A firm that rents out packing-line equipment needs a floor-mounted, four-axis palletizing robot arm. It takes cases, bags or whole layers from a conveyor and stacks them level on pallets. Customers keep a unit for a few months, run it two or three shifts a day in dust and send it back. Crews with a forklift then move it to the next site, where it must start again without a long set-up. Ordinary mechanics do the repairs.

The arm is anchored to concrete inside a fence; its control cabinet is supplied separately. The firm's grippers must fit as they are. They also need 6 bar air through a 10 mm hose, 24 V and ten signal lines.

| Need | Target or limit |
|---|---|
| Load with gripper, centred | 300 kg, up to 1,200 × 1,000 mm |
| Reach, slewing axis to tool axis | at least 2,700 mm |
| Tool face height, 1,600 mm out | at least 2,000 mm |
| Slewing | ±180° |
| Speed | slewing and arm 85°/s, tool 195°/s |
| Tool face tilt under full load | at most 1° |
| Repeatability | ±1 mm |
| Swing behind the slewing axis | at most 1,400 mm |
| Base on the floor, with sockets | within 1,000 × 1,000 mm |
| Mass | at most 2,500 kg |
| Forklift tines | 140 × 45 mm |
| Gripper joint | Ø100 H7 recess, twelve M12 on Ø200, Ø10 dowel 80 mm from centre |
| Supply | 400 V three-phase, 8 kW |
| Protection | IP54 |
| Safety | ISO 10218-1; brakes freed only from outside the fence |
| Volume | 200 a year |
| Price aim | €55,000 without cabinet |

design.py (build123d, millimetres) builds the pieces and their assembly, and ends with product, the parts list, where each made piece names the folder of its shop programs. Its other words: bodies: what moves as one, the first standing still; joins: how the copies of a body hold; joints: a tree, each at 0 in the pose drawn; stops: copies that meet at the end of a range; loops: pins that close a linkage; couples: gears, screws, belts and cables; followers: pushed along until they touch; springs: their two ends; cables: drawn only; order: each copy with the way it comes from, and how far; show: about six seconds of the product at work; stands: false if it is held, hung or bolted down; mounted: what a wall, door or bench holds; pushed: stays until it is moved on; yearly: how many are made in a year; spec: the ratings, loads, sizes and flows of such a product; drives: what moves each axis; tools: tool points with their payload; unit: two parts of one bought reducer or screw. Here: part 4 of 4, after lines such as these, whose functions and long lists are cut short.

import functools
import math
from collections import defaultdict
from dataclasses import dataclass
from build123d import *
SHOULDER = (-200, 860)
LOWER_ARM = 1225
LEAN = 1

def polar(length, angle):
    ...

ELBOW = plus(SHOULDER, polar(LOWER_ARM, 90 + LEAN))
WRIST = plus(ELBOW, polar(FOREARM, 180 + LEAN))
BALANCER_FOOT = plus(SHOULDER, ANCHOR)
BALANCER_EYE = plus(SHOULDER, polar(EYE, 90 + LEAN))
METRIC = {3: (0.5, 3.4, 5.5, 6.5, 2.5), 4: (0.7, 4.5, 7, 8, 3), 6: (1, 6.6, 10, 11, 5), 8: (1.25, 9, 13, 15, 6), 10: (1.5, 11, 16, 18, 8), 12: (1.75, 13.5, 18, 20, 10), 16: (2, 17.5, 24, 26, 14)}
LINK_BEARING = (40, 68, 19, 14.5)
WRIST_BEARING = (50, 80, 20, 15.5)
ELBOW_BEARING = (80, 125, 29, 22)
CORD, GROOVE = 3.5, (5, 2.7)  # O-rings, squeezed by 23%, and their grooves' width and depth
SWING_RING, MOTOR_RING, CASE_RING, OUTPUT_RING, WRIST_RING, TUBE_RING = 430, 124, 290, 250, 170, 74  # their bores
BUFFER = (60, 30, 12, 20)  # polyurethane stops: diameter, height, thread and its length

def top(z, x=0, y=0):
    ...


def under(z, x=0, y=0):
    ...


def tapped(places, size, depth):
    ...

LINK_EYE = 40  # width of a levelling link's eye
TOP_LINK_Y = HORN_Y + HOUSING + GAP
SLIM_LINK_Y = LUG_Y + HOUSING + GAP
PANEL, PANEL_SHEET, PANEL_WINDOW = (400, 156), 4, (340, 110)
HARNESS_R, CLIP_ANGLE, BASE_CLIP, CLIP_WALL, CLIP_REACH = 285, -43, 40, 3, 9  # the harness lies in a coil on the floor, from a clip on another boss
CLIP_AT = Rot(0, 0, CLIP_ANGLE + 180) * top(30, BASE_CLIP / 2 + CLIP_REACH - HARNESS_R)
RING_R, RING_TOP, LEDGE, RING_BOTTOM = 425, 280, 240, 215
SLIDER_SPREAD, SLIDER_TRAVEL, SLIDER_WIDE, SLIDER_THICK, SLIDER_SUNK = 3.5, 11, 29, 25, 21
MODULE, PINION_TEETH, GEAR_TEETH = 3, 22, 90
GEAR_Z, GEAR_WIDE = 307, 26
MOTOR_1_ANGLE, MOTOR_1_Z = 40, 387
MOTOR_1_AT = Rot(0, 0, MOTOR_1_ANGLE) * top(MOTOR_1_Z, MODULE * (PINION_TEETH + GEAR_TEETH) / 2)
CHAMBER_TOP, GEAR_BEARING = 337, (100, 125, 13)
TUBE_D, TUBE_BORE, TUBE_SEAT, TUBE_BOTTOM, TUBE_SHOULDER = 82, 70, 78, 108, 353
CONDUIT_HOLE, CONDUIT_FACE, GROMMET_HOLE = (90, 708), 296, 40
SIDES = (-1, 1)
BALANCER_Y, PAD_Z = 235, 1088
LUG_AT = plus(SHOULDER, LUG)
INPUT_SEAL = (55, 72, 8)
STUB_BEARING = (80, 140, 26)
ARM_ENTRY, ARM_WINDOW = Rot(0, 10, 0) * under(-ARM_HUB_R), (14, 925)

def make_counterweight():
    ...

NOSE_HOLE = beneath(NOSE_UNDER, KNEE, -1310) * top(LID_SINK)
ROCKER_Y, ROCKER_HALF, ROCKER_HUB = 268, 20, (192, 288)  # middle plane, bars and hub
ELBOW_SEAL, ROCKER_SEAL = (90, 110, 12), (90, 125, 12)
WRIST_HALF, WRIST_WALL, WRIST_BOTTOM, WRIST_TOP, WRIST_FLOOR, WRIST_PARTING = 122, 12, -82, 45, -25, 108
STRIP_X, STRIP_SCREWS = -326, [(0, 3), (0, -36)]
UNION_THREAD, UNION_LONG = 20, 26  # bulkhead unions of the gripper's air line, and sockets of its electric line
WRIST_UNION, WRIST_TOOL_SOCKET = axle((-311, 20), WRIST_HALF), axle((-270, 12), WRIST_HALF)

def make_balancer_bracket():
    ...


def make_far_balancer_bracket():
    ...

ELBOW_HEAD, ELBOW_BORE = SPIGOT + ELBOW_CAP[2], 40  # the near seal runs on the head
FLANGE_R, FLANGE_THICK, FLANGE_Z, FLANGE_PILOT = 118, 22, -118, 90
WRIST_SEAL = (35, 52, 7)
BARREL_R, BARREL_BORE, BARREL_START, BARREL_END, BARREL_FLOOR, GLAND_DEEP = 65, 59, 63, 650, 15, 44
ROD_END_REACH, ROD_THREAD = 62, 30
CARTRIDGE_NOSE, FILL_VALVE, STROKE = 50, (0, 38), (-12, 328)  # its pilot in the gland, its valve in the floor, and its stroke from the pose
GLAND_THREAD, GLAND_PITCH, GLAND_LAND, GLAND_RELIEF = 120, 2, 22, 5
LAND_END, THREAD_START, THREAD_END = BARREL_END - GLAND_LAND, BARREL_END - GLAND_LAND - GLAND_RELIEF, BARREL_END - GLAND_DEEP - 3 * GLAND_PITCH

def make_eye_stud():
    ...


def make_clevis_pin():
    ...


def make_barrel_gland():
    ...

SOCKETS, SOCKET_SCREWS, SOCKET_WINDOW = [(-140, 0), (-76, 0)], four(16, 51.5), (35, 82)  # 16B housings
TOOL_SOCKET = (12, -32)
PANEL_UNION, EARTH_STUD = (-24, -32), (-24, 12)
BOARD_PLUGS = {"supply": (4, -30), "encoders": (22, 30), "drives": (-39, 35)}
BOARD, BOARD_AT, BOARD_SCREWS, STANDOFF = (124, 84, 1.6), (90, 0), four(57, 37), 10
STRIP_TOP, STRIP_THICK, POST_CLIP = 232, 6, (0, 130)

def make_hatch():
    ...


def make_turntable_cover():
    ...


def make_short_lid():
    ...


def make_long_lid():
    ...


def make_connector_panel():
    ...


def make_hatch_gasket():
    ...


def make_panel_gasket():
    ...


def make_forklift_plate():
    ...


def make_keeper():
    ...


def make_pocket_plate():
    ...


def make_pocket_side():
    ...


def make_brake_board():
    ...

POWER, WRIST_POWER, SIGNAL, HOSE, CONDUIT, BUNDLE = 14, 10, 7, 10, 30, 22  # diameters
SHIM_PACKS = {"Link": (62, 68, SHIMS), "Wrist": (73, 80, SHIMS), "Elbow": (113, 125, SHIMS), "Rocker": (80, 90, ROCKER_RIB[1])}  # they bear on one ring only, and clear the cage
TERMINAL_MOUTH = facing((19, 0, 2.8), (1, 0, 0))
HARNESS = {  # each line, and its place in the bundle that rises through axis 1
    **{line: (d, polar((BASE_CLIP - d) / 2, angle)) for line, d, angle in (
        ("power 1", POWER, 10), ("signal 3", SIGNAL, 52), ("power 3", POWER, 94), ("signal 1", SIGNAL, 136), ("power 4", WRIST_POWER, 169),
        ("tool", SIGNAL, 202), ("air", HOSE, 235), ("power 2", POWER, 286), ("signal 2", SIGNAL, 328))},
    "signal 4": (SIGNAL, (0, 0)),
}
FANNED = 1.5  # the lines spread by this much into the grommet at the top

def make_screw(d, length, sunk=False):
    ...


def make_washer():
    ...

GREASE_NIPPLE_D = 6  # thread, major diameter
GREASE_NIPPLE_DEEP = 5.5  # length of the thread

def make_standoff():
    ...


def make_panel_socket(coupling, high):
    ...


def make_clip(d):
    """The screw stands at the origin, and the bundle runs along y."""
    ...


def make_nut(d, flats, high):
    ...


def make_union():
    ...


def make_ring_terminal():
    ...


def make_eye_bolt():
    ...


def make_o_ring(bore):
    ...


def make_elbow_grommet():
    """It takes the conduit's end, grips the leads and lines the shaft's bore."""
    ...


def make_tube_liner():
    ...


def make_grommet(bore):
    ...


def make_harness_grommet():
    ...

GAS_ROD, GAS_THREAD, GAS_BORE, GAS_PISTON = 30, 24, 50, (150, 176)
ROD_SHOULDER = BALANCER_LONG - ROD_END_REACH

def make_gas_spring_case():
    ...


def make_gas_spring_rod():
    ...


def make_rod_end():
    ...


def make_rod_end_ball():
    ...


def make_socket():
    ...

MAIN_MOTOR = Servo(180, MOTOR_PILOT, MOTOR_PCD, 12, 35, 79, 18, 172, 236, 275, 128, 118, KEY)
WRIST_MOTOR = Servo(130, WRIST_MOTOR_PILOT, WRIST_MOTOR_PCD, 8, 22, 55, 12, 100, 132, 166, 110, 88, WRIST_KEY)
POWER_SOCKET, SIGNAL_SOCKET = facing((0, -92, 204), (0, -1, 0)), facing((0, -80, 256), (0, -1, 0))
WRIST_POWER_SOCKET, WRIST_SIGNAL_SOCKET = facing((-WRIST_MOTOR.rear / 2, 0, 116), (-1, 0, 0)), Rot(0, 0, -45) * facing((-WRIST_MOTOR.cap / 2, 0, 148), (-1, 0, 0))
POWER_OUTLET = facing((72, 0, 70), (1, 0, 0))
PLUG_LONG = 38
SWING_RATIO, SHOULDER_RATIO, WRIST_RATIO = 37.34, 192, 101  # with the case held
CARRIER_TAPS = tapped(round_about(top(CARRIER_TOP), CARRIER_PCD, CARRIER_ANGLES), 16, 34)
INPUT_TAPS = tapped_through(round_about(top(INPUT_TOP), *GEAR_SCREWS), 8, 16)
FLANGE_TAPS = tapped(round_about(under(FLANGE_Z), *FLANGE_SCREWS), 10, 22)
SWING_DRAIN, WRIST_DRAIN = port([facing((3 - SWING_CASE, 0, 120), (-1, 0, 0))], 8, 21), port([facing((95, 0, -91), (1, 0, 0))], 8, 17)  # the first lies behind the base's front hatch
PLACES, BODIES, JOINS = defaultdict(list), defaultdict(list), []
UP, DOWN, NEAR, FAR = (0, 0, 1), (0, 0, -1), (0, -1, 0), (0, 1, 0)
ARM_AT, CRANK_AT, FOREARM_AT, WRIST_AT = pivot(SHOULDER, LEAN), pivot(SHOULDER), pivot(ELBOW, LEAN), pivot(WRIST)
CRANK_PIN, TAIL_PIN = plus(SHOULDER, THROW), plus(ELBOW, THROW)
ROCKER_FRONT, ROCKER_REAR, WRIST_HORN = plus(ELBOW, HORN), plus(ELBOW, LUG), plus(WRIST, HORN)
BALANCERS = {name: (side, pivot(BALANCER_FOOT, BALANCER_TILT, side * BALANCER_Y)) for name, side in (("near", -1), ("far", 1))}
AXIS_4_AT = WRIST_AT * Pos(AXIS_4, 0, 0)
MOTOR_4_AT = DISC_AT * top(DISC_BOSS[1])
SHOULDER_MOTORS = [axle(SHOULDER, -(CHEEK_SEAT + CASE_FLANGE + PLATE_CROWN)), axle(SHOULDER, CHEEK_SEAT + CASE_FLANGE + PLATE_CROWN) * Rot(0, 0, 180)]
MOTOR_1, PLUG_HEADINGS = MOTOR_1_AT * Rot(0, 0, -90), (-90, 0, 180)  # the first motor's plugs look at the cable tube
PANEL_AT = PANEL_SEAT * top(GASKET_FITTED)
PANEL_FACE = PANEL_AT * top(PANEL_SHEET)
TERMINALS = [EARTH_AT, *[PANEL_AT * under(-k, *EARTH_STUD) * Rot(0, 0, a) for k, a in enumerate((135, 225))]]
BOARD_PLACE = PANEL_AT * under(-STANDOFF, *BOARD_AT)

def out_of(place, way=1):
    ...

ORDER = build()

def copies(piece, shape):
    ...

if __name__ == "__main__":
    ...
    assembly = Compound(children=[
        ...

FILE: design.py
        *copies("Gas spring case", make_gas_spring_case()),  # Gas spring case
        *copies("Gas spring rod", make_gas_spring_rod()),  # Gas spring rod
        *copies("Barrel gland", make_barrel_gland()),  # Barrel gland
        *copies("Rod end", make_rod_end()),  # Rod end
        *copies("Rod end ball", make_rod_end_ball()),  # Rod end ball
        *copies("Eye stud", make_eye_stud()),  # Eye stud
        *copies("Balancer bracket", make_balancer_bracket()),  # Balancer bracket
        *copies("Far balancer bracket", make_far_balancer_bracket()),  # Far balancer bracket
        *copies("Clevis pin", make_clevis_pin()),  # Clevis pin
        *copies("Keeper", make_keeper()),  # Keeper
        *copies("Counterweight", make_counterweight()),  # Counterweight
        *copies("Eye bolt", make_eye_bolt()),  # Eye bolt
        *copies("Short lid", make_short_lid()),  # Short lid
        *copies("Long lid", make_long_lid()),  # Long lid
        *copies("Turntable cover", make_turntable_cover()),  # Turntable cover
        *copies("Hatch", make_hatch()),  # Hatch
        *copies("Connector panel", make_connector_panel()),  # Connector panel
        *copies("Base socket", make_socket()),  # Base socket
        *copies("Tool socket", make_panel_socket(18, 16)),  # Tool socket
        *copies("Standoff", make_standoff()),  # Standoff
        *copies("Brake board", make_brake_board()),  # Brake board
        *copies("Hatch gasket", make_hatch_gasket()),  # Hatch gasket
        *copies("Panel gasket", make_panel_gasket()),  # Panel gasket
        *copies("Air union", make_union()),  # Air union
        *copies("Union nut", make_nut(UNION_THREAD, 24, 3)),  # Union nut
        *copies("Ring terminal", make_ring_terminal()),  # Ring terminal
        *copies("Earth nut", make_nut(6, 10, 5.2)),  # Earth nut
        *copies("Harness grommet", make_harness_grommet()),  # Harness grommet
        *copies("Conduit grommet", make_grommet(CONDUIT)),  # Conduit grommet
        *copies("Lead grommet", make_grommet(BUNDLE)),  # Lead grommet
        *copies("Elbow grommet", make_elbow_grommet()),  # Elbow grommet
        *copies("Tube liner", make_tube_liner()),  # Tube liner
        *copies("Cable clip 40", make_clip(BASE_CLIP)),  # Cable clip 40
        *copies("Cable clip 22", make_clip(BUNDLE)),  # Cable clip 22
        *copies("O-ring 430", make_o_ring(SWING_RING)),  # O-ring 430
        *copies("O-ring 124", make_o_ring(MOTOR_RING)),  # O-ring 124
        *copies("O-ring 290", make_o_ring(CASE_RING)),  # O-ring 290
        *copies("O-ring 250", make_o_ring(OUTPUT_RING)),  # O-ring 250
        *copies("O-ring 170", make_o_ring(WRIST_RING)),  # O-ring 170
        *copies("O-ring 74", make_o_ring(TUBE_RING)),  # O-ring 74
        *copies("Forklift plate", make_forklift_plate()),  # Forklift plate
        *copies("Pocket plate", make_pocket_plate()),  # Pocket plate
        *copies("Pocket side", make_pocket_side()),  # Pocket side
        *copies("Screw M12x30", make_screw(12, 30)),  # Screw M12x30
        *copies("Screw M12x45", make_screw(12, 45)),  # Screw M12x45
        *copies("Screw M8x25", make_screw(8, 25)),  # Screw M8x25
        *copies("Screw M16x55", make_screw(16, 55)),  # Screw M16x55
        *copies("Sunk screw M12x30", make_screw(12, 30, True)),  # Sunk screw M12x30
        *copies("Sunk screw M12x100", make_screw(12, 100, True)),  # Sunk screw M12x100
        *copies("Screw M12x35", make_screw(12, 35)),  # Screw M12x35
        *copies("Screw M16x100", make_screw(16, 100)),  # Screw M16x100
        *copies("Screw M12x70", make_screw(12, 70)),  # Screw M12x70
        *copies("Screw M10x30", make_screw(10, 30)),  # Screw M10x30
        *copies("Screw M8x20", make_screw(8, 20)),  # Screw M8x20
        *copies("Screw M6x20", make_screw(6, 20)),  # Screw M6x20
        *copies("Screw M8x45", make_screw(8, 45)),  # Screw M8x45
        *copies("Screw M10x25", make_screw(10, 25)),  # Screw M10x25
        *copies("Screw M6x16", make_screw(6, 16)),  # Screw M6x16
        *copies("Sunk screw M8x20", make_screw(8, 20, True)),  # Sunk screw M8x20
        *copies("Screw M10x20", make_screw(10, 20)),  # Screw M10x20
        *copies("Screw M10x16", make_screw(10, 16)),  # Screw M10x16
        *copies("Screw M16x180", make_screw(16, 180)),  # Screw M16x180
        *copies("Screw M6x12", make_screw(6, 12)),  # Screw M6x12
        *copies("Screw M4x8", make_screw(4, 8)),  # Screw M4x8
        *copies("Screw M3x6", make_screw(3, 6)),  # Screw M3x6
        *copies("Screw M16x40", make_screw(16, 40)),  # Screw M16x40
        *copies("Screw M16x20", make_screw(16, 20)),  # Screw M16x20
        *copies("Screw M16x60", make_screw(16, 60)),  # Screw M16x60
        *copies("Screw M8x12", make_screw(8, 12)),  # Screw M8x12
        *copies("Screw M6x8", make_screw(6, 8)),  # Screw M6x8
        *copies("Washer M16", make_washer()),  # Washer M16
    ])


# ---------------------------------------------------------------- the product
IRON, SHAFT, STEEL, TURNED, WELDED = "ductile iron", "alloy steel 42CrMo4", "mild steel S235", "steel C45", "structural steel S355"  # the iron is GJS-500-7; the 42CrMo4 is bought tempered
WHITE, GREY, BLACK, BRIGHT = "#e8e9ee paint", "#363b47 paint", "blackened steel", "steel"
MADE = {
    (IRON, GREY): ["Base"],
    (IRON, WHITE): ["Ring", "Hub plate", "Turntable", "Motor plate", "Lower arm", "Crank", "Forearm", "Drive link", "Slim link", "Top link", "Rocker", "Wrist frame", "Balancer bracket", "Far balancer bracket"],
    ("cast iron", WHITE): ["Counterweight"],
    (TURNED, WHITE): ["Four screw cap", "Six screw cap", "Wrist cap", "Elbow cap", "Barrel gland"],
    (TURNED, BLACK): ["Pin washer", "Wrist washer", "Link plate", "Elbow end plate", "Wrist motor disc"],
    (TURNED, "nickel"): ["Tool flange"],
    (SHAFT, BLACK): ["Fork pin", "Wrist pin", "Levelling pin", "Crank stub", "Eye stud", "Clevis pin", "Link spacer", "Wrist spacer", "Elbow spacer", "Rocker sleeve"],
    (SHAFT, BRIGHT): ["Elbow shaft"],
    ("case-hardening steel 16MnCr5", BRIGHT): ["Pinion", "Centre gear"],
    (WELDED, WHITE): ["Barrel", "Barrel floor", "Barrel lug", "Forklift plate", "Pocket plate", "Pocket side"],
    (STEEL, WHITE): ["Turntable cover", "Short lid", "Long lid", "Keeper", "Cable post"],
    (STEEL, GREY): ["Hatch", "Connector panel"],
    (WELDED, BLACK): ["Cable tube", "Stop slider"],
    ("rubber NBR", "black rubber"): ["Hatch gasket", "Panel gasket"],
    ("FR4", "green"): ["Brake board"],
}


def thread(male, d, pitch, place, start, end):
    return {"male": male, "d": d, "pitch": pitch, "from": list((place * top(start)).position), "to": list((place * top(end)).position)}


def taps(feature, depth=None):
    return [thread(False, feature.thread, METRIC[feature.thread][0], p, 0, -(depth or feature.thread_depth)) for p in feature.places]


def bought(name, grams, finish=BRIGHT, material="steel", threads=()):
    return {"bought": name, "grams": grams, "finish": finish, "material": material, **({"threads": list(threads)} if threads else {})}


def lip_seal(size, grams):
    return bought("rotary shaft seal {} x {} x {}, type A, nbr".format(*size), grams, "black rubber", "rubber NBR")


def servo_pieces(size, m, name, grams):
    power, signal = ((36, 1.5, POWER_SOCKET, 0, 14), SIGNAL_SOCKET) if m is MAIN_MOTOR else ((23, 1, WRIST_POWER_SOCKET, 0, 10), WRIST_SIGNAL_SOCKET)
    threads = {"rotor": taps(tapped([under(-m.reach)], m.screw, 28)), "brake": [thread(True, *power)], "encoder": [thread(True, 20, 1, signal, 0, 10)]}
    return {f"{size} motor {part}": bought(name, g, BRIGHT if part == "rotor" else "black paint", threads=threads.get(part, ())) for part, g in zip(("stator", "rotor", "brake", "encoder"), grams)}


SWING_REDUCER = "hollow cycloidal reducer size 500C, 37.34 to 1, 4900 N m, with main bearings, seals and drain port"
SHOULDER_REDUCER = "cycloidal reducer size 550E, 192 to 1, 5390 N m, with main bearings, seal and input gear"
WRIST_REDUCER = "cycloidal reducer size 80E, 101 to 1, 784 N m, with main bearings, seal, drain port and input gear"
MOTOR_FITTINGS = "with shaft seal, thermistor, 24 V holding brake and multi-turn absolute encoder"
ROD_END = "rod end bearing, bore 30, clamped thread M24 x 2, 78 kN"
GAS_SPRING = "nitrogen gas spring for robot balancers, pulling, 340 stroke, 9 kN rising to 11 kN, with fill valve and burst plug"
BOUGHT = {
    **servo_pieces("Main", MAIN_MOTOR, f"AC servo motor 180 frame, 400 V 7 kW, 34 N m, 100 at peak, up to 3000 rpm, {MOTOR_FITTINGS}", (19000, 8500, 4800, 700)),
    **servo_pieces("Wrist", WRIST_MOTOR, f"AC servo motor 130 frame, 400 V 2 kW, 9.5 N m, 28 at peak, up to 3500 rpm, {MOTOR_FITTINGS}", (5200, 2300, 1500, 400)),
    "Swing reducer case": bought(SWING_REDUCER, 52000, threads=taps(SWING_DRAIN)),
    "Swing reducer carrier": bought(SWING_REDUCER, 95000, threads=taps(CARRIER_TAPS)),
    "Swing reducer input": bought(SWING_REDUCER, 8000, threads=taps(INPUT_TAPS, 16)),
    "Shoulder reducer case": bought(SHOULDER_REDUCER, 19000),
    "Shoulder reducer carrier": bought(SHOULDER_REDUCER, 44000),
    "Shoulder input gear": bought(SHOULDER_REDUCER, 1150),
    "Wrist reducer case": bought(WRIST_REDUCER, 4200, BLACK, threads=taps(WRIST_DRAIN, 14)),
    "Wrist reducer carrier": bought(WRIST_REDUCER, 7400, BLACK, threads=taps(FLANGE_TAPS)),
    "Wrist input gear": bought(WRIST_REDUCER, 220),
    **{f"{size} bearing {part}": bought(f"taper roller bearing {code}, {b[0]} x {b[1]} x {b[2]}", round(grams * share), "ground steel", "bearing steel 100Cr6")
       for size, code, b, grams in (("Link", 32008, LINK_BEARING, 280), ("Wrist", 32010, WRIST_BEARING, 380), ("Elbow", 32016, ELBOW_BEARING, 1300)) for part, share in (("cup", 0.35), ("cone", 0.65))},
    **{f"{size} bearing {part} ring": bought(f"sealed ball bearing {code}, {b[0]} x {b[1]} x {b[2]}", grams, "ground steel", "bearing steel 100Cr6")
       for size, code, b, grams in (("Gear", 61820, GEAR_BEARING, 160), ("Stub", 6216, STUB_BEARING, 720)) for part in ("inner", "outer")},
    "Link seal": lip_seal((50, 68, 8), 28), "Wrist seal": lip_seal((60, 80, 8), 39), "Elbow seal": lip_seal((100, 125, 12), 105), "Collar seal": lip_seal((48, 62, 8), 22),
    "Sleeve seal": lip_seal(ELBOW_SEAL, 80), "Rocker seal": lip_seal(ROCKER_SEAL, 140), "Input seal": lip_seal(INPUT_SEAL, 30), "Wrist input seal": lip_seal(WRIST_SEAL, 14),
    "End cover": bought("rubber end cover seal 110 x 12", 110, "black rubber", "rubber NBR"),
    "Pin cover": bought("rubber end cover seal 52 x 6.5", 18, "black rubber", "rubber NBR"),
    **{f"{size} shims": bought("pack of shim rings {} x {}, {} thick, steel".format(*pack), round(0.0062 * (pack[1] ** 2 - pack[0] ** 2) * pack[2])) for size, pack in SHIM_PACKS.items()},
    **{name: {"bought": f"ORING {name.split()[1]}x{CORD}", "finish": "black rubber", "material": "rubber NBR"} for name in PLACES if name.startswith("O-ring")},
    **{f"{which} grommet": bought(f"split rubber grommet for a {hole} mm hole, {bore}", grams, "black rubber", "rubber NBR") for which, hole, bore, grams in (
        ("Harness", TUBE_BORE, "ten ways", 80), ("Conduit", GROMMET_HOLE, f"bore {CONDUIT}", 16), ("Lead", GROMMET_HOLE, f"bore {BUNDLE}", 23), ("Elbow", ELBOW_BORE, f"long, bore {CONDUIT} and {BUNDLE}", 95))},
    "Tube liner": bought(f"flared nylon end bush for a tube of {TUBE_BORE} bore", 32, "black plastic", "PA6"),
    **{f"Cable clip {d}": bought(f"rubber-lined harness clamp for a bundle of {d}, band 15 wide, one M6 screw", grams, "zinc steel", "zinc steel") for d, grams in ((BASE_CLIP, 25), (BUNDLE, 15))},
    "Air union": bought("push-in bulkhead union M20 x 1.5, 10 mm tube, 10 bar", 55, "nickel", "brass", [thread(True, UNION_THREAD, 1.5, Pos(), 0, -UNION_LONG)]),
    "Union nut": bought("hex lock nut M20x1.5, 24 across flats, 3 high", 5, "nickel", "brass", [thread(False, UNION_THREAD, 1.5, Pos(), 0, 3)]),
    "Ring terminal": bought("bare crimp ring terminal M6, 4-6 mm2", 2, "tin", "copper"),
    "Earth nut": {"bought": "ISO4032 M6", "finish": "zinc steel"},
    "Lug bush": bought("wrapped composite bush 30 x 34 x 25", 38),
    "Gas spring case": bought(GAS_SPRING, 15000, BLACK), "Gas spring rod": bought(GAS_SPRING, 3300, "chrome", threads=[thread(True, GAS_THREAD, 2, Pos(), ROD_SHOULDER, ROD_SHOULDER + ROD_THREAD)]),
    "Rod end": bought(ROD_END, 620, BLACK, threads=[thread(False, 24, 2, Pos(), -ROD_END_REACH, ROD_THREAD + 2 - ROD_END_REACH)]), "Rod end ball": bought(ROD_END, 90),
    "Main key": bought("round-ended drive key 10 x 8 x 50", 30), "Wrist key": bought("round-ended drive key 6 x 6 x 40", 11),
    "Buffer": bought("solid polyurethane stop buffer {} x {} M{}, stud {} mm, 95 Shore A, 60 kN".format(*BUFFER), 170, "light grey plastic", "rubber", [thread(True, BUFFER[2], 1.75, Pos(), 0, -BUFFER[3])]),
    "Eye bolt": bought("eye bolt DIN580 M16, 700 kg, steel C15E, zinc-plated", 280, "zinc steel", threads=[thread(True, 16, 2, Pos(), 0, -27)]),
    "Grease nipple": bought("grease nipple M6, DIN 71412 A, straight", 3.1, "zinc steel", "zinc steel", [thread(True, GREASE_NIPPLE_D, 1, Pos(), -GREASE_NIPPLE_DEEP, 0)]),
    "Power plug": bought("keyed angle plug M36, 6 poles, 600 V 46 A", 260, "black paint", "aluminium", [thread(False, 36, 1.5, Pos(), 0, 15)]),
    "Wrist power plug": bought("keyed circular power plug M23, 6 poles, 630 V 28 A", 90, "black paint", "aluminium", [thread(False, 23, 1, Pos(), 0, 11)]),
    "Signal plug": bought("keyed circular signal plug M20, 10 poles, 125 V 3 A", 45, "black paint", "aluminium", [thread(False, 20, 1, Pos(), 0, 11)]),
    "Base socket": bought("heavy-duty connector 16B, bulkhead housing with gasket and keyed modular insert, 690 V 40 A", 320, "black paint", "aluminium"),
    "Standoff": bought("brass board pillar M3, 10 high, with stud", 2, "brass", "brass", [thread(True, 3, 0.5, Pos(), 0, -PANEL_SHEET), thread(False, 3, 0.5, Pos(), STANDOFF, STANDOFF - 7)]),
    "Tool socket": bought("keyed panel socket with M20 barrel, 12 poles, 60 V 3 A", 40, "nickel", "brass", [thread(True, UNION_THREAD, 1.5, Pos(), 0, -UNION_LONG)]),
    "Dowel": {"bought": "ISO2338 10x40", "finish": BLACK},
    "Diamond pin": bought("diamond locating pin, hardened, head 10 g6 x 15, shank 12 p6 x 18", 22, BLACK),
    "Stop pin": {"bought": "ISO2338 25x45", "finish": BLACK},
    "Washer M16": {"bought": "ISO7089 M16", "finish": BLACK},
    "Port plug": {"bought": "ISO4026 M8x10", "finish": BLACK},
    **{name: {"bought": ("ISO10642 " if name.startswith("Sunk") else "ISO4762 ") + name.split()[-1], "finish": "zinc steel" if name.startswith("Sunk") else BLACK} for name in PLACES if "crew M" in name},
}
PIECES = {**{name: {"folder": name.lower().replace(" ", "_"), "material": material, "finish": finish} for (material, finish), names in MADE.items() for name in names}, **BOUGHT}
PIECES["Barrel"]["threads"] = [thread(False, GLAND_THREAD, GLAND_PITCH, Pos(), LAND_END - 2, THREAD_END)]
PIECES["Barrel gland"]["threads"] = [thread(True, GLAND_THREAD, GLAND_PITCH, Pos(), BARREL_END - GLAND_DEEP, THREAD_START)]


def hinge(name, on, moves, at, y=0, **more):
    return {"name": name, "type": "hinge", "on": on, "moves": moves, "at": [at[0], y, at[1]], "axis": NEAR, **more}


def upright(name, on, moves, place, **more):
    return {"name": name, "type": "hinge", "on": on, "moves": moves, "at": list(place.position), "axis": UP, **more}


def loop(a, b, at, y):
    return {"between": [a, b], "at": [at[0], y, at[1]], "axis": NEAR}


def on(body, place):
    return [body, list(place.position)]


def lead(d, finish, *stations):
    return {"d": d, "finish": finish, "through": [[body, [round(v, 2) for v in point], [round(v, 4) for v in way]] for body, point, way in stations]}


def at_place(body, place, way=1):
    return body, tuple(place.position), out_of(place, way)


def carried(body, place, point, way):
    """A station that is given in a link's own coordinates."""
    return body, tuple((place * Pos(*point)).position), tuple((place * Pos(*way)).position - place.position)


def socket_pin(socket, level, aside=0):
    return PANEL_FACE * top(-18, SOCKETS[socket][0] + aside, level)


def trunk(line, start):
    """From the panel through the clip, in a loose coil on the base's floor, and up the tube of axis 1: 1.5 m, twisted by 120 degrees a metre at most."""
    (x, y), level = HARNESS[line][1], CLIP_AT.position.Z + CLIP_WALL + BASE_CLIP / 2
    coil = [((*polar(HARNESS_R, a), level), (*polar(1, a - 90), 0)) for a in (CLIP_ANGLE, -95, -147, -200)]
    floor = bundled("base", Pos(), UP, (y, -x), *coil, ((-136, 189, level), (1, 0, 0)), ((0, 85, level), (0.15, -1, 0)))
    return [at_place("base", start, -1), *floor, ("base", (x, y, TUBE_BOTTOM + 25), UP), *[("turntable", (FANNED * x, FANNED * y, MOTOR_1_Z + z), UP) for z in (-25, 10)]]


def power_plug(axis):
    return at_place("turntable", [MOTOR_1, *SHOULDER_MOTORS][axis - 1] * POWER_SOCKET * Rot(0, 0, PLUG_HEADINGS[axis - 1]) * POWER_OUTLET, -1)


def signal_plug(axis):
    return at_place("turntable", [MOTOR_1, *SHOULDER_MOTORS][axis - 1] * SIGNAL_SOCKET * top(PLUG_LONG), -1)


def cheek_run(side, rise=0):
    """Through a cheek, and forward under the motor."""
    x, z = CONDUIT_HOLE[0], CONDUIT_HOLE[1] + rise
    return [("turntable", (x, side * 225, z), (0, side, 0)), ("turntable", (x, side * 320, z), (0, side, 0)), ("turntable", (x - 20, side * 460, z - 6), (-0.65, side * 0.75, -0.05)), ("turntable", (-85, side * 540, 698 + rise), (-1, side * 0.15, 0))]


def bundled(body, place, across, offset, *stations):
    """The stations of one line of a bundle, whose middle is given in a link's own coordinates."""
    found = []
    for point, way in stations:
        beneath_it = Vector(way).cross(Vector(across)).normalized()
        found.append(carried(body, place, Vector(point) + beneath_it.cross(Vector(way)).normalized() * offset[0] + beneath_it * offset[1], way))
    return found


def through(hole, way):
    return [((hole * top(way * z)).position, out_of(hole, way)) for z in (-20, 20)]


def elbow_loop(offset=(0, 0)):
    """Out of the lower arm, and in a loop into the hollow elbow shaft."""
    return bundled("lower arm", ARM_AT, (1, 0, 0), offset, ((ARM_WINDOW[0], -103, ARM_WINDOW[1]), (0.1, -0.6, 0.8)), ((90, -195, 1030), (0.1, -0.4, 0.9)), ((40, -240, 1160), (-0.5, 0, 0.85)), ((0, -175, LOWER_ARM), FAR))


def elbow_turn(offset=(0, 0)):
    """From the grommet that grips them in the elbow shaft, out by its slot; here the lines don't move against it."""
    return [*bundled("forearm", FOREARM_AT, (1, 0, 0), offset, ((0, -60, 0), FAR)), *bundled("forearm", FOREARM_AT, (0.3, 1, 0), offset, ((-62, 4, 6), (-1, 0.1, 0.25)))]


def wrist_loop(offset=(0, 0)):
    """In a sideways bight under the forearm's nose, up beside the wrist motor, and in an arch to the clip on the post; bight and arch pay out as the forearm dips."""
    held = (STRIP_X + BUNDLE / 2 + CLIP_REACH, BUNDLE / 2 + CLIP_WALL - WRIST_HALF, POST_CLIP[1])
    return [*bundled("forearm", FOREARM_AT, FAR, offset, *through(NOSE_HOLE, 1)),
            *bundled("wrist", WRIST_AT, FAR, offset, ((40, 38, -102), (-0.85, 0.5, -0.1)), ((-74, 28, -88), (-0.65, -0.7, 0.3)), ((-102, -42, -28), (-0.2, -0.55, 0.85)),
                     ((-134, -84, 62), (-0.4, -0.2, 0.9)), ((-252, -100, 184), (-1, -0.05, 0.1)), (held, DOWN))]


def arm_run(offset):
    """A bight in the turntable for the lower arm's swing, up that arm and along the inside of the forearm."""
    return [*bundled("turntable", Pos(), UP, offset, ((-50, -80, 490), (-0.5, -0.85, 0)), ((-135, -150, 450), (-1, 0, -0.2)), ((-215, -75, 480), (-0.2, 0.8, 0.55))),
            *bundled("lower arm", ARM_AT, FAR, offset, *through(ARM_ENTRY, -1), ((-40, 0, 250), UP), ((-20, -15, 740), (0.15, -0.15, 1))), *elbow_loop(offset),
            *bundled("forearm", FOREARM_AT, (1, 0, 0), offset, ((0, -135, 0), FAR)), *elbow_turn(offset),
            *bundled("forearm", FOREARM_AT, FAR, offset, ((-300, 0, 70), (-1, 0, 0.1)), ((-1000, 0, 105), (-1, 0, -0.05)), ((-1190, 0, 52), (-1, 0, -0.2)), ((-1268, 0, 44), (-1, 0, -0.25))), *wrist_loop(offset)]


def wrist_line(line, start, offset, end, *stations):
    """stations: from the clip on the post to its plug or socket."""
    finish = "light grey plastic" if line == "air" else "black rubber"
    return lead(HARNESS[line][0], finish, *trunk(line, start), *arm_run(offset), *[carried("wrist", WRIST_AT, *s) for s in stations], end)


def motor_4_plug(socket):
    return at_place("wrist", MOTOR_4_AT * socket * top(PLUG_LONG), -1)


def behind_panel(at):
    return PANEL_FACE * top(-UNION_LONG, *at)


def behind_wrist_wall(place):
    return at_place("wrist", WRIST_AT * place * top(-UNION_LONG))


def board_lead(d, start, plug):
    return lead(d, "black rubber", at_place("base", start, -1), at_place("base", BOARD_PLACE * top(BOARD[2] + 11, *plug), -1))

def terminal(k, way=-1):
    return at_place("base", TERMINALS[k] * TERMINAL_MOUTH, way)


# The cabinet, which is left out, holds the breakers, the four drives and the two-channel stop circuit of the fenced cell; a stop takes the torque away and drops the brakes.
# Rails, all but the gripper's through the two base sockets:
#   400 V three-phase from drives 1 to 3, 15 A and 45 A at peak: first socket, leads of 4 x 4 mm2, to the power plugs of motors 1 to 3
#   400 V three-phase from drive 4, 4.5 A and 14 A at peak: first socket, a lead of 4 x 1.5 mm2, to the wrist motor's M23 plug
#   earth: first socket, the fourth core and the screen of each power lead to its motor's frame, which bonds turntable and wrist, and 6 mm2 to the panel's stud and on to the base's own screw, on bare metal
#   24 V from each drive's brake output, 0.8 A (wrist 0.5 A): first socket, through a diode on the brake board, and a pair in each power lead to the motor's brake
#   24 V from the cabinet's supply, 3 A: through a 5 A fuse and the service box's buttons to the first socket, and through a second diode for each brake on the brake board to the same pairs.
#     No control on the robot frees a brake: the box, with its key switch and a hold-to-run button for each axis, is fixed to the cabinet, outside the fence, and is left out like it
#   5 V and data from each drive's encoder input, 0.2 A: second socket, a screened lead to each encoder and thermistor, on which the drive trips
#   3.6 V from the fused cell on the brake board, 0.2 mA: second socket, a pair in each encoder lead, to keep the count of turns
#   24 V, 2 A, and ten lines for the gripper's valves and sensors: from the panel's tool socket to the wrist's, by a lead of 12 x 0.25 mm2
# Air for the gripper, 6 bar: from the panel's union to the wrist's, by a hose of 10 x 6.5
CABLES = [
    lead(POWER, "black rubber", *trunk("power 1", socket_pin(0, 28)), power_plug(1)),
    lead(SIGNAL, "black rubber", *trunk("signal 1", socket_pin(1, 28)), ("turntable", (-38, 0, 590), UP), signal_plug(1)),
    *[lead(POWER, "black rubber", *trunk(f"power {axis}", socket_pin(0, 10 * side)), ("turntable", (5, side * 130, 520), (0.3, side * 0.75, 0.6)), ("turntable", (64, side * 196, 610), (0.35, 0, 1)), *cheek_run(side, -4), power_plug(axis)) for axis, side in ((2, -1), (3, 1))],
    *[lead(SIGNAL, "black rubber", *trunk(f"signal {axis}", socket_pin(1, 10 * side)), ("turntable", (10, side * 125, 540), (0.3, side * 0.75, 0.6)), ("turntable", (56, side * 184, 620), (0.4, 0, 1)), *cheek_run(side, 8), ("turntable", (-165, side * 592, 708), (-1, side * 0.3, 0)), signal_plug(axis)) for axis, side in ((2, -1), (3, 1))],
    wrist_line("power 4", socket_pin(0, -28), (5.2, 0), motor_4_plug(WRIST_POWER_SOCKET), ((-340, -82, 84), (-0.8, 0.55, -0.25)), ((-378, -32, 80), (0, 1, 0))),
    wrist_line("signal 4", socket_pin(1, -28), (0, 7.1), motor_4_plug(WRIST_SIGNAL_SOCKET), ((-345, -80, 96), (-0.6, 0.8, 0)), ((-368, 30, 112), (0, 1, 0)), ((-338, 74, 112), (1, 0.1, 0))),
    wrist_line("air", behind_panel(PANEL_UNION), (-5.2, 0), behind_wrist_wall(WRIST_UNION), ((-322, -88, 58), (-0.3, 0.6, -0.7)), ((-338, 0, 22), (0, 1, 0))),
    wrist_line("tool", behind_panel(TOOL_SOCKET), (0, -7.1), behind_wrist_wall(WRIST_TOOL_SOCKET), ((-308, -82, 66), (-0.3, 0.7, -0.6)), ((-324, 0, 42), (0, 1, -0.15)), ((-292, 62, 20), (0.75, 0.6, -0.25))),
    *[lead(CONDUIT, "black plastic", *cheek_run(side)) for side in SIDES],  # corrugated conduits over the leads where they lie open
    lead(CONDUIT, "black plastic", *elbow_loop(), carried("forearm", FOREARM_AT, (0, -125, 0), FAR)),
    lead(BUNDLE, "light grey plastic", *elbow_turn()),  # braided sleeves where they pass an edge
    lead(BUNDLE, "black plastic", *wrist_loop()),
    lead(4.5, "yellow plastic", at_place("base", socket_pin(0, 36, 11), -1), at_place("base", PANEL_AT * top(-55, -85, 20) * Rot(0, 90, 0)), terminal(1)),
    lead(4.5, "yellow plastic", terminal(2, 1), ("base", (330, -30, 90), (-0.4, 0.8, -0.5)), terminal(0)),
    board_lead(7, socket_pin(0, 19, 11), BOARD_PLUGS["supply"]),
    board_lead(4, socket_pin(1, -19, 11), BOARD_PLUGS["encoders"]),
    board_lead(5, socket_pin(0, 2, 11), BOARD_PLUGS["drives"]),
]
TOP_LINK_MIDDLE, SLIM_LINK_MIDDLE = TOP_LINK_Y + LINK_EYE / 2, SLIM_LINK_Y + LINK_EYE / 2
product = {
    "name": "Four-axis palletizing robot, 300 kg",
    "yearly": 200,
    "pieces": PIECES,
    "bodies": dict(BODIES),
    "joins": JOINS,
    "joints": [
        upright("axis 1", "base", "turntable", top(RING_TOP), range=[-180, 180]),
        # the controller, and past it two buffers, also keep 35 to 160 degrees between lower arm and crank, so these two reach their ends only by moving together
        hinge("axis 2", "turntable", "lower arm", SHOULDER, range=[-45 - LEAN, 90 - LEAN], after={"axis 3": 10}),
        hinge("axis 3", "turntable", "crank", SHOULDER, range=[-15.5 - LEAN, 120 - LEAN], after={"axis 2": 64}),
        # the pivots of the loops don't turn all round: axes 2 and 3 swing them through 135 degrees at most
        hinge("elbow", "lower arm", "forearm", ELBOW),
        hinge("crank pin", "crank", "drive link", CRANK_PIN),
        hinge("rocker hub", "forearm", "rocker", ELBOW, ROCKER_Y),
        hinge("lug pin", "turntable", "slim link", LUG_AT, SLIM_LINK_MIDDLE),
        hinge("rocker pin", "rocker", "top link", ROCKER_FRONT, TOP_LINK_MIDDLE),
        hinge("wrist pivot", "forearm", "wrist", WRIST),
        upright("axis 4", "wrist", "flange", AXIS_4_AT * top(FLANGE_Z), range=[-360, 360]),
        *[hinge(f"{name} balancer pin", "turntable", f"{name} barrel", BALANCER_FOOT, side * BALANCER_Y) for name, (side, _) in BALANCERS.items()],
        *[{"name": f"{name} balancer stroke", "type": "slide", "on": f"{name} barrel", "moves": f"{name} rod", "at": list((at * top(BARREL_END)).position), "axis": out_of(at), "range": list(STROKE)} for name, (_, at) in BALANCERS.items()],
        upright("stop slider", "base", "slider", top(RING_TOP), range=[-SLIDER_TRAVEL, SLIDER_TRAVEL]),
        upright("centre gear", "turntable", "centre gear", top(GEAR_Z)),
        upright("motor 1", "turntable", "rotor 1", MOTOR_1_AT),
        hinge("motor 2", "turntable", "rotor 2", SHOULDER, -400),
        hinge("motor 3", "turntable", "rotor 3", SHOULDER, 400),
        upright("motor 4", "wrist", "rotor 4", MOTOR_4_AT),
    ],
    "loops": [loop("drive link", "forearm", TAIL_PIN, 0), loop("slim link", "rocker", ROCKER_REAR, SLIM_LINK_MIDDLE), loop("top link", "wrist", WRIST_HORN, TOP_LINK_MIDDLE),
              *[{**loop(f"{name} rod", "lower arm", BALANCER_EYE, side * BALANCER_Y), "type": "ball"} for name, (side, _) in BALANCERS.items()]],
    "followers": [{"joint": "stop slider", "between": ["Stop slider-1", "Stop pin-1"], "pushed": True}],
    "stops": [{"joint": "stop slider", "at": way * SLIDER_TRAVEL, "between": ["Stop slider-1", "Ring-1"]} for way in SIDES],
    "couples": [
        {"follows": "centre gear", "drive": "axis 1", "ratio": SWING_RATIO - 1, "between": ["Swing reducer input-1", "Swing reducer carrier-1"], "unit": True},  # it rides on the carrier
        {"follows": "motor 1", "drive": "centre gear", "ratio": -GEAR_TEETH / PINION_TEETH, "between": ["Pinion-1", "Centre gear-1"]},
        {"follows": "motor 2", "drive": "axis 2", "ratio": SHOULDER_RATIO, "between": ["Shoulder input gear-1", "Shoulder reducer carrier-1"], "unit": True},
        {"follows": "motor 3", "drive": "axis 3", "ratio": SHOULDER_RATIO, "between": ["Shoulder input gear-2", "Shoulder reducer carrier-2"], "unit": True},
        {"follows": "motor 4", "drive": "axis 4", "ratio": WRIST_RATIO, "between": ["Wrist input gear-1", "Wrist reducer carrier-1"], "unit": True},
    ],
    # Motor times ratio at 83%, within what the reducer is rated for. With full load, standing still, in the worst pose that the controller allows,
    # axis 2 holds 2400 N m (8400 without the balancers), axis 3 holds 2700. Axis 1 turns up to 4500 kg m2: the controller eases its ramps
    # with reach and load to 1.2 rad/s2, so that a cycle's mean torque stays under the rating.
    "drives": [
        {"joint": "axis 1", "by": ["Main motor stator-1", "Main motor rotor-1"], "rated": 4200, "peak": 12000, "speed": 85, "brake": True},
        {"joint": "axis 2", "by": ["Main motor stator-2", "Main motor rotor-2"], "rated": 5390, "peak": 13400, "speed": 85, "brake": True},
        {"joint": "axis 3", "by": ["Main motor stator-3", "Main motor rotor-3"], "rated": 5390, "peak": 13400, "speed": 85, "brake": True},
        {"joint": "axis 4", "by": ["Wrist motor stator-1", "Wrist motor rotor-1"], "rated": 780, "peak": 1960, "speed": 195, "brake": True},
    ],
    "tools": [{"on": "Tool flange-1", "at": list((AXIS_4_AT * top(FLANGE_Z - FLANGE_THICK)).position), "payload_kg": 300}],
    "springs": [{"copy": f"Gas spring rod-{k}", "from": on(f"{name} barrel", at * top(GAS_PISTON[0])), "to": on(f"{name} rod", at * top(ROD_SHOULDER + ROD_THREAD))} for k, (name, (_, at)) in enumerate(BALANCERS.items(), 1)],
    "cables": CABLES,
    "order": ORDER,
    "show": [
        {"move": {"axis 2": 38, "axis 3": 48}, "seconds": 1},  # down to the conveyor
        {"move": {"axis 2": 8, "axis 3": 8}, "seconds": 0.9},
        {"move": {"axis 1": 90, "axis 4": -180}, "seconds": 1.8},  # swing, and square the case to the pallet
        {"move": {"axis 2": 70, "axis 3": 45}, "seconds": 1.2},
        {"move": {"axis 2": 15, "axis 3": 10}, "seconds": 1},
        {"move": {"axis 1": 0, "axis 2": 0, "axis 3": 0, "axis 4": 0}, "seconds": 1.8},
    ],
    "stands": False,
    "mounted": ["Base-1"],
    "spec": {"grams": 2100000, "volts": 400, "watts": 8000, "ip": 54, "mates": [["Tool flange-1", "PCD 200"]]},
}
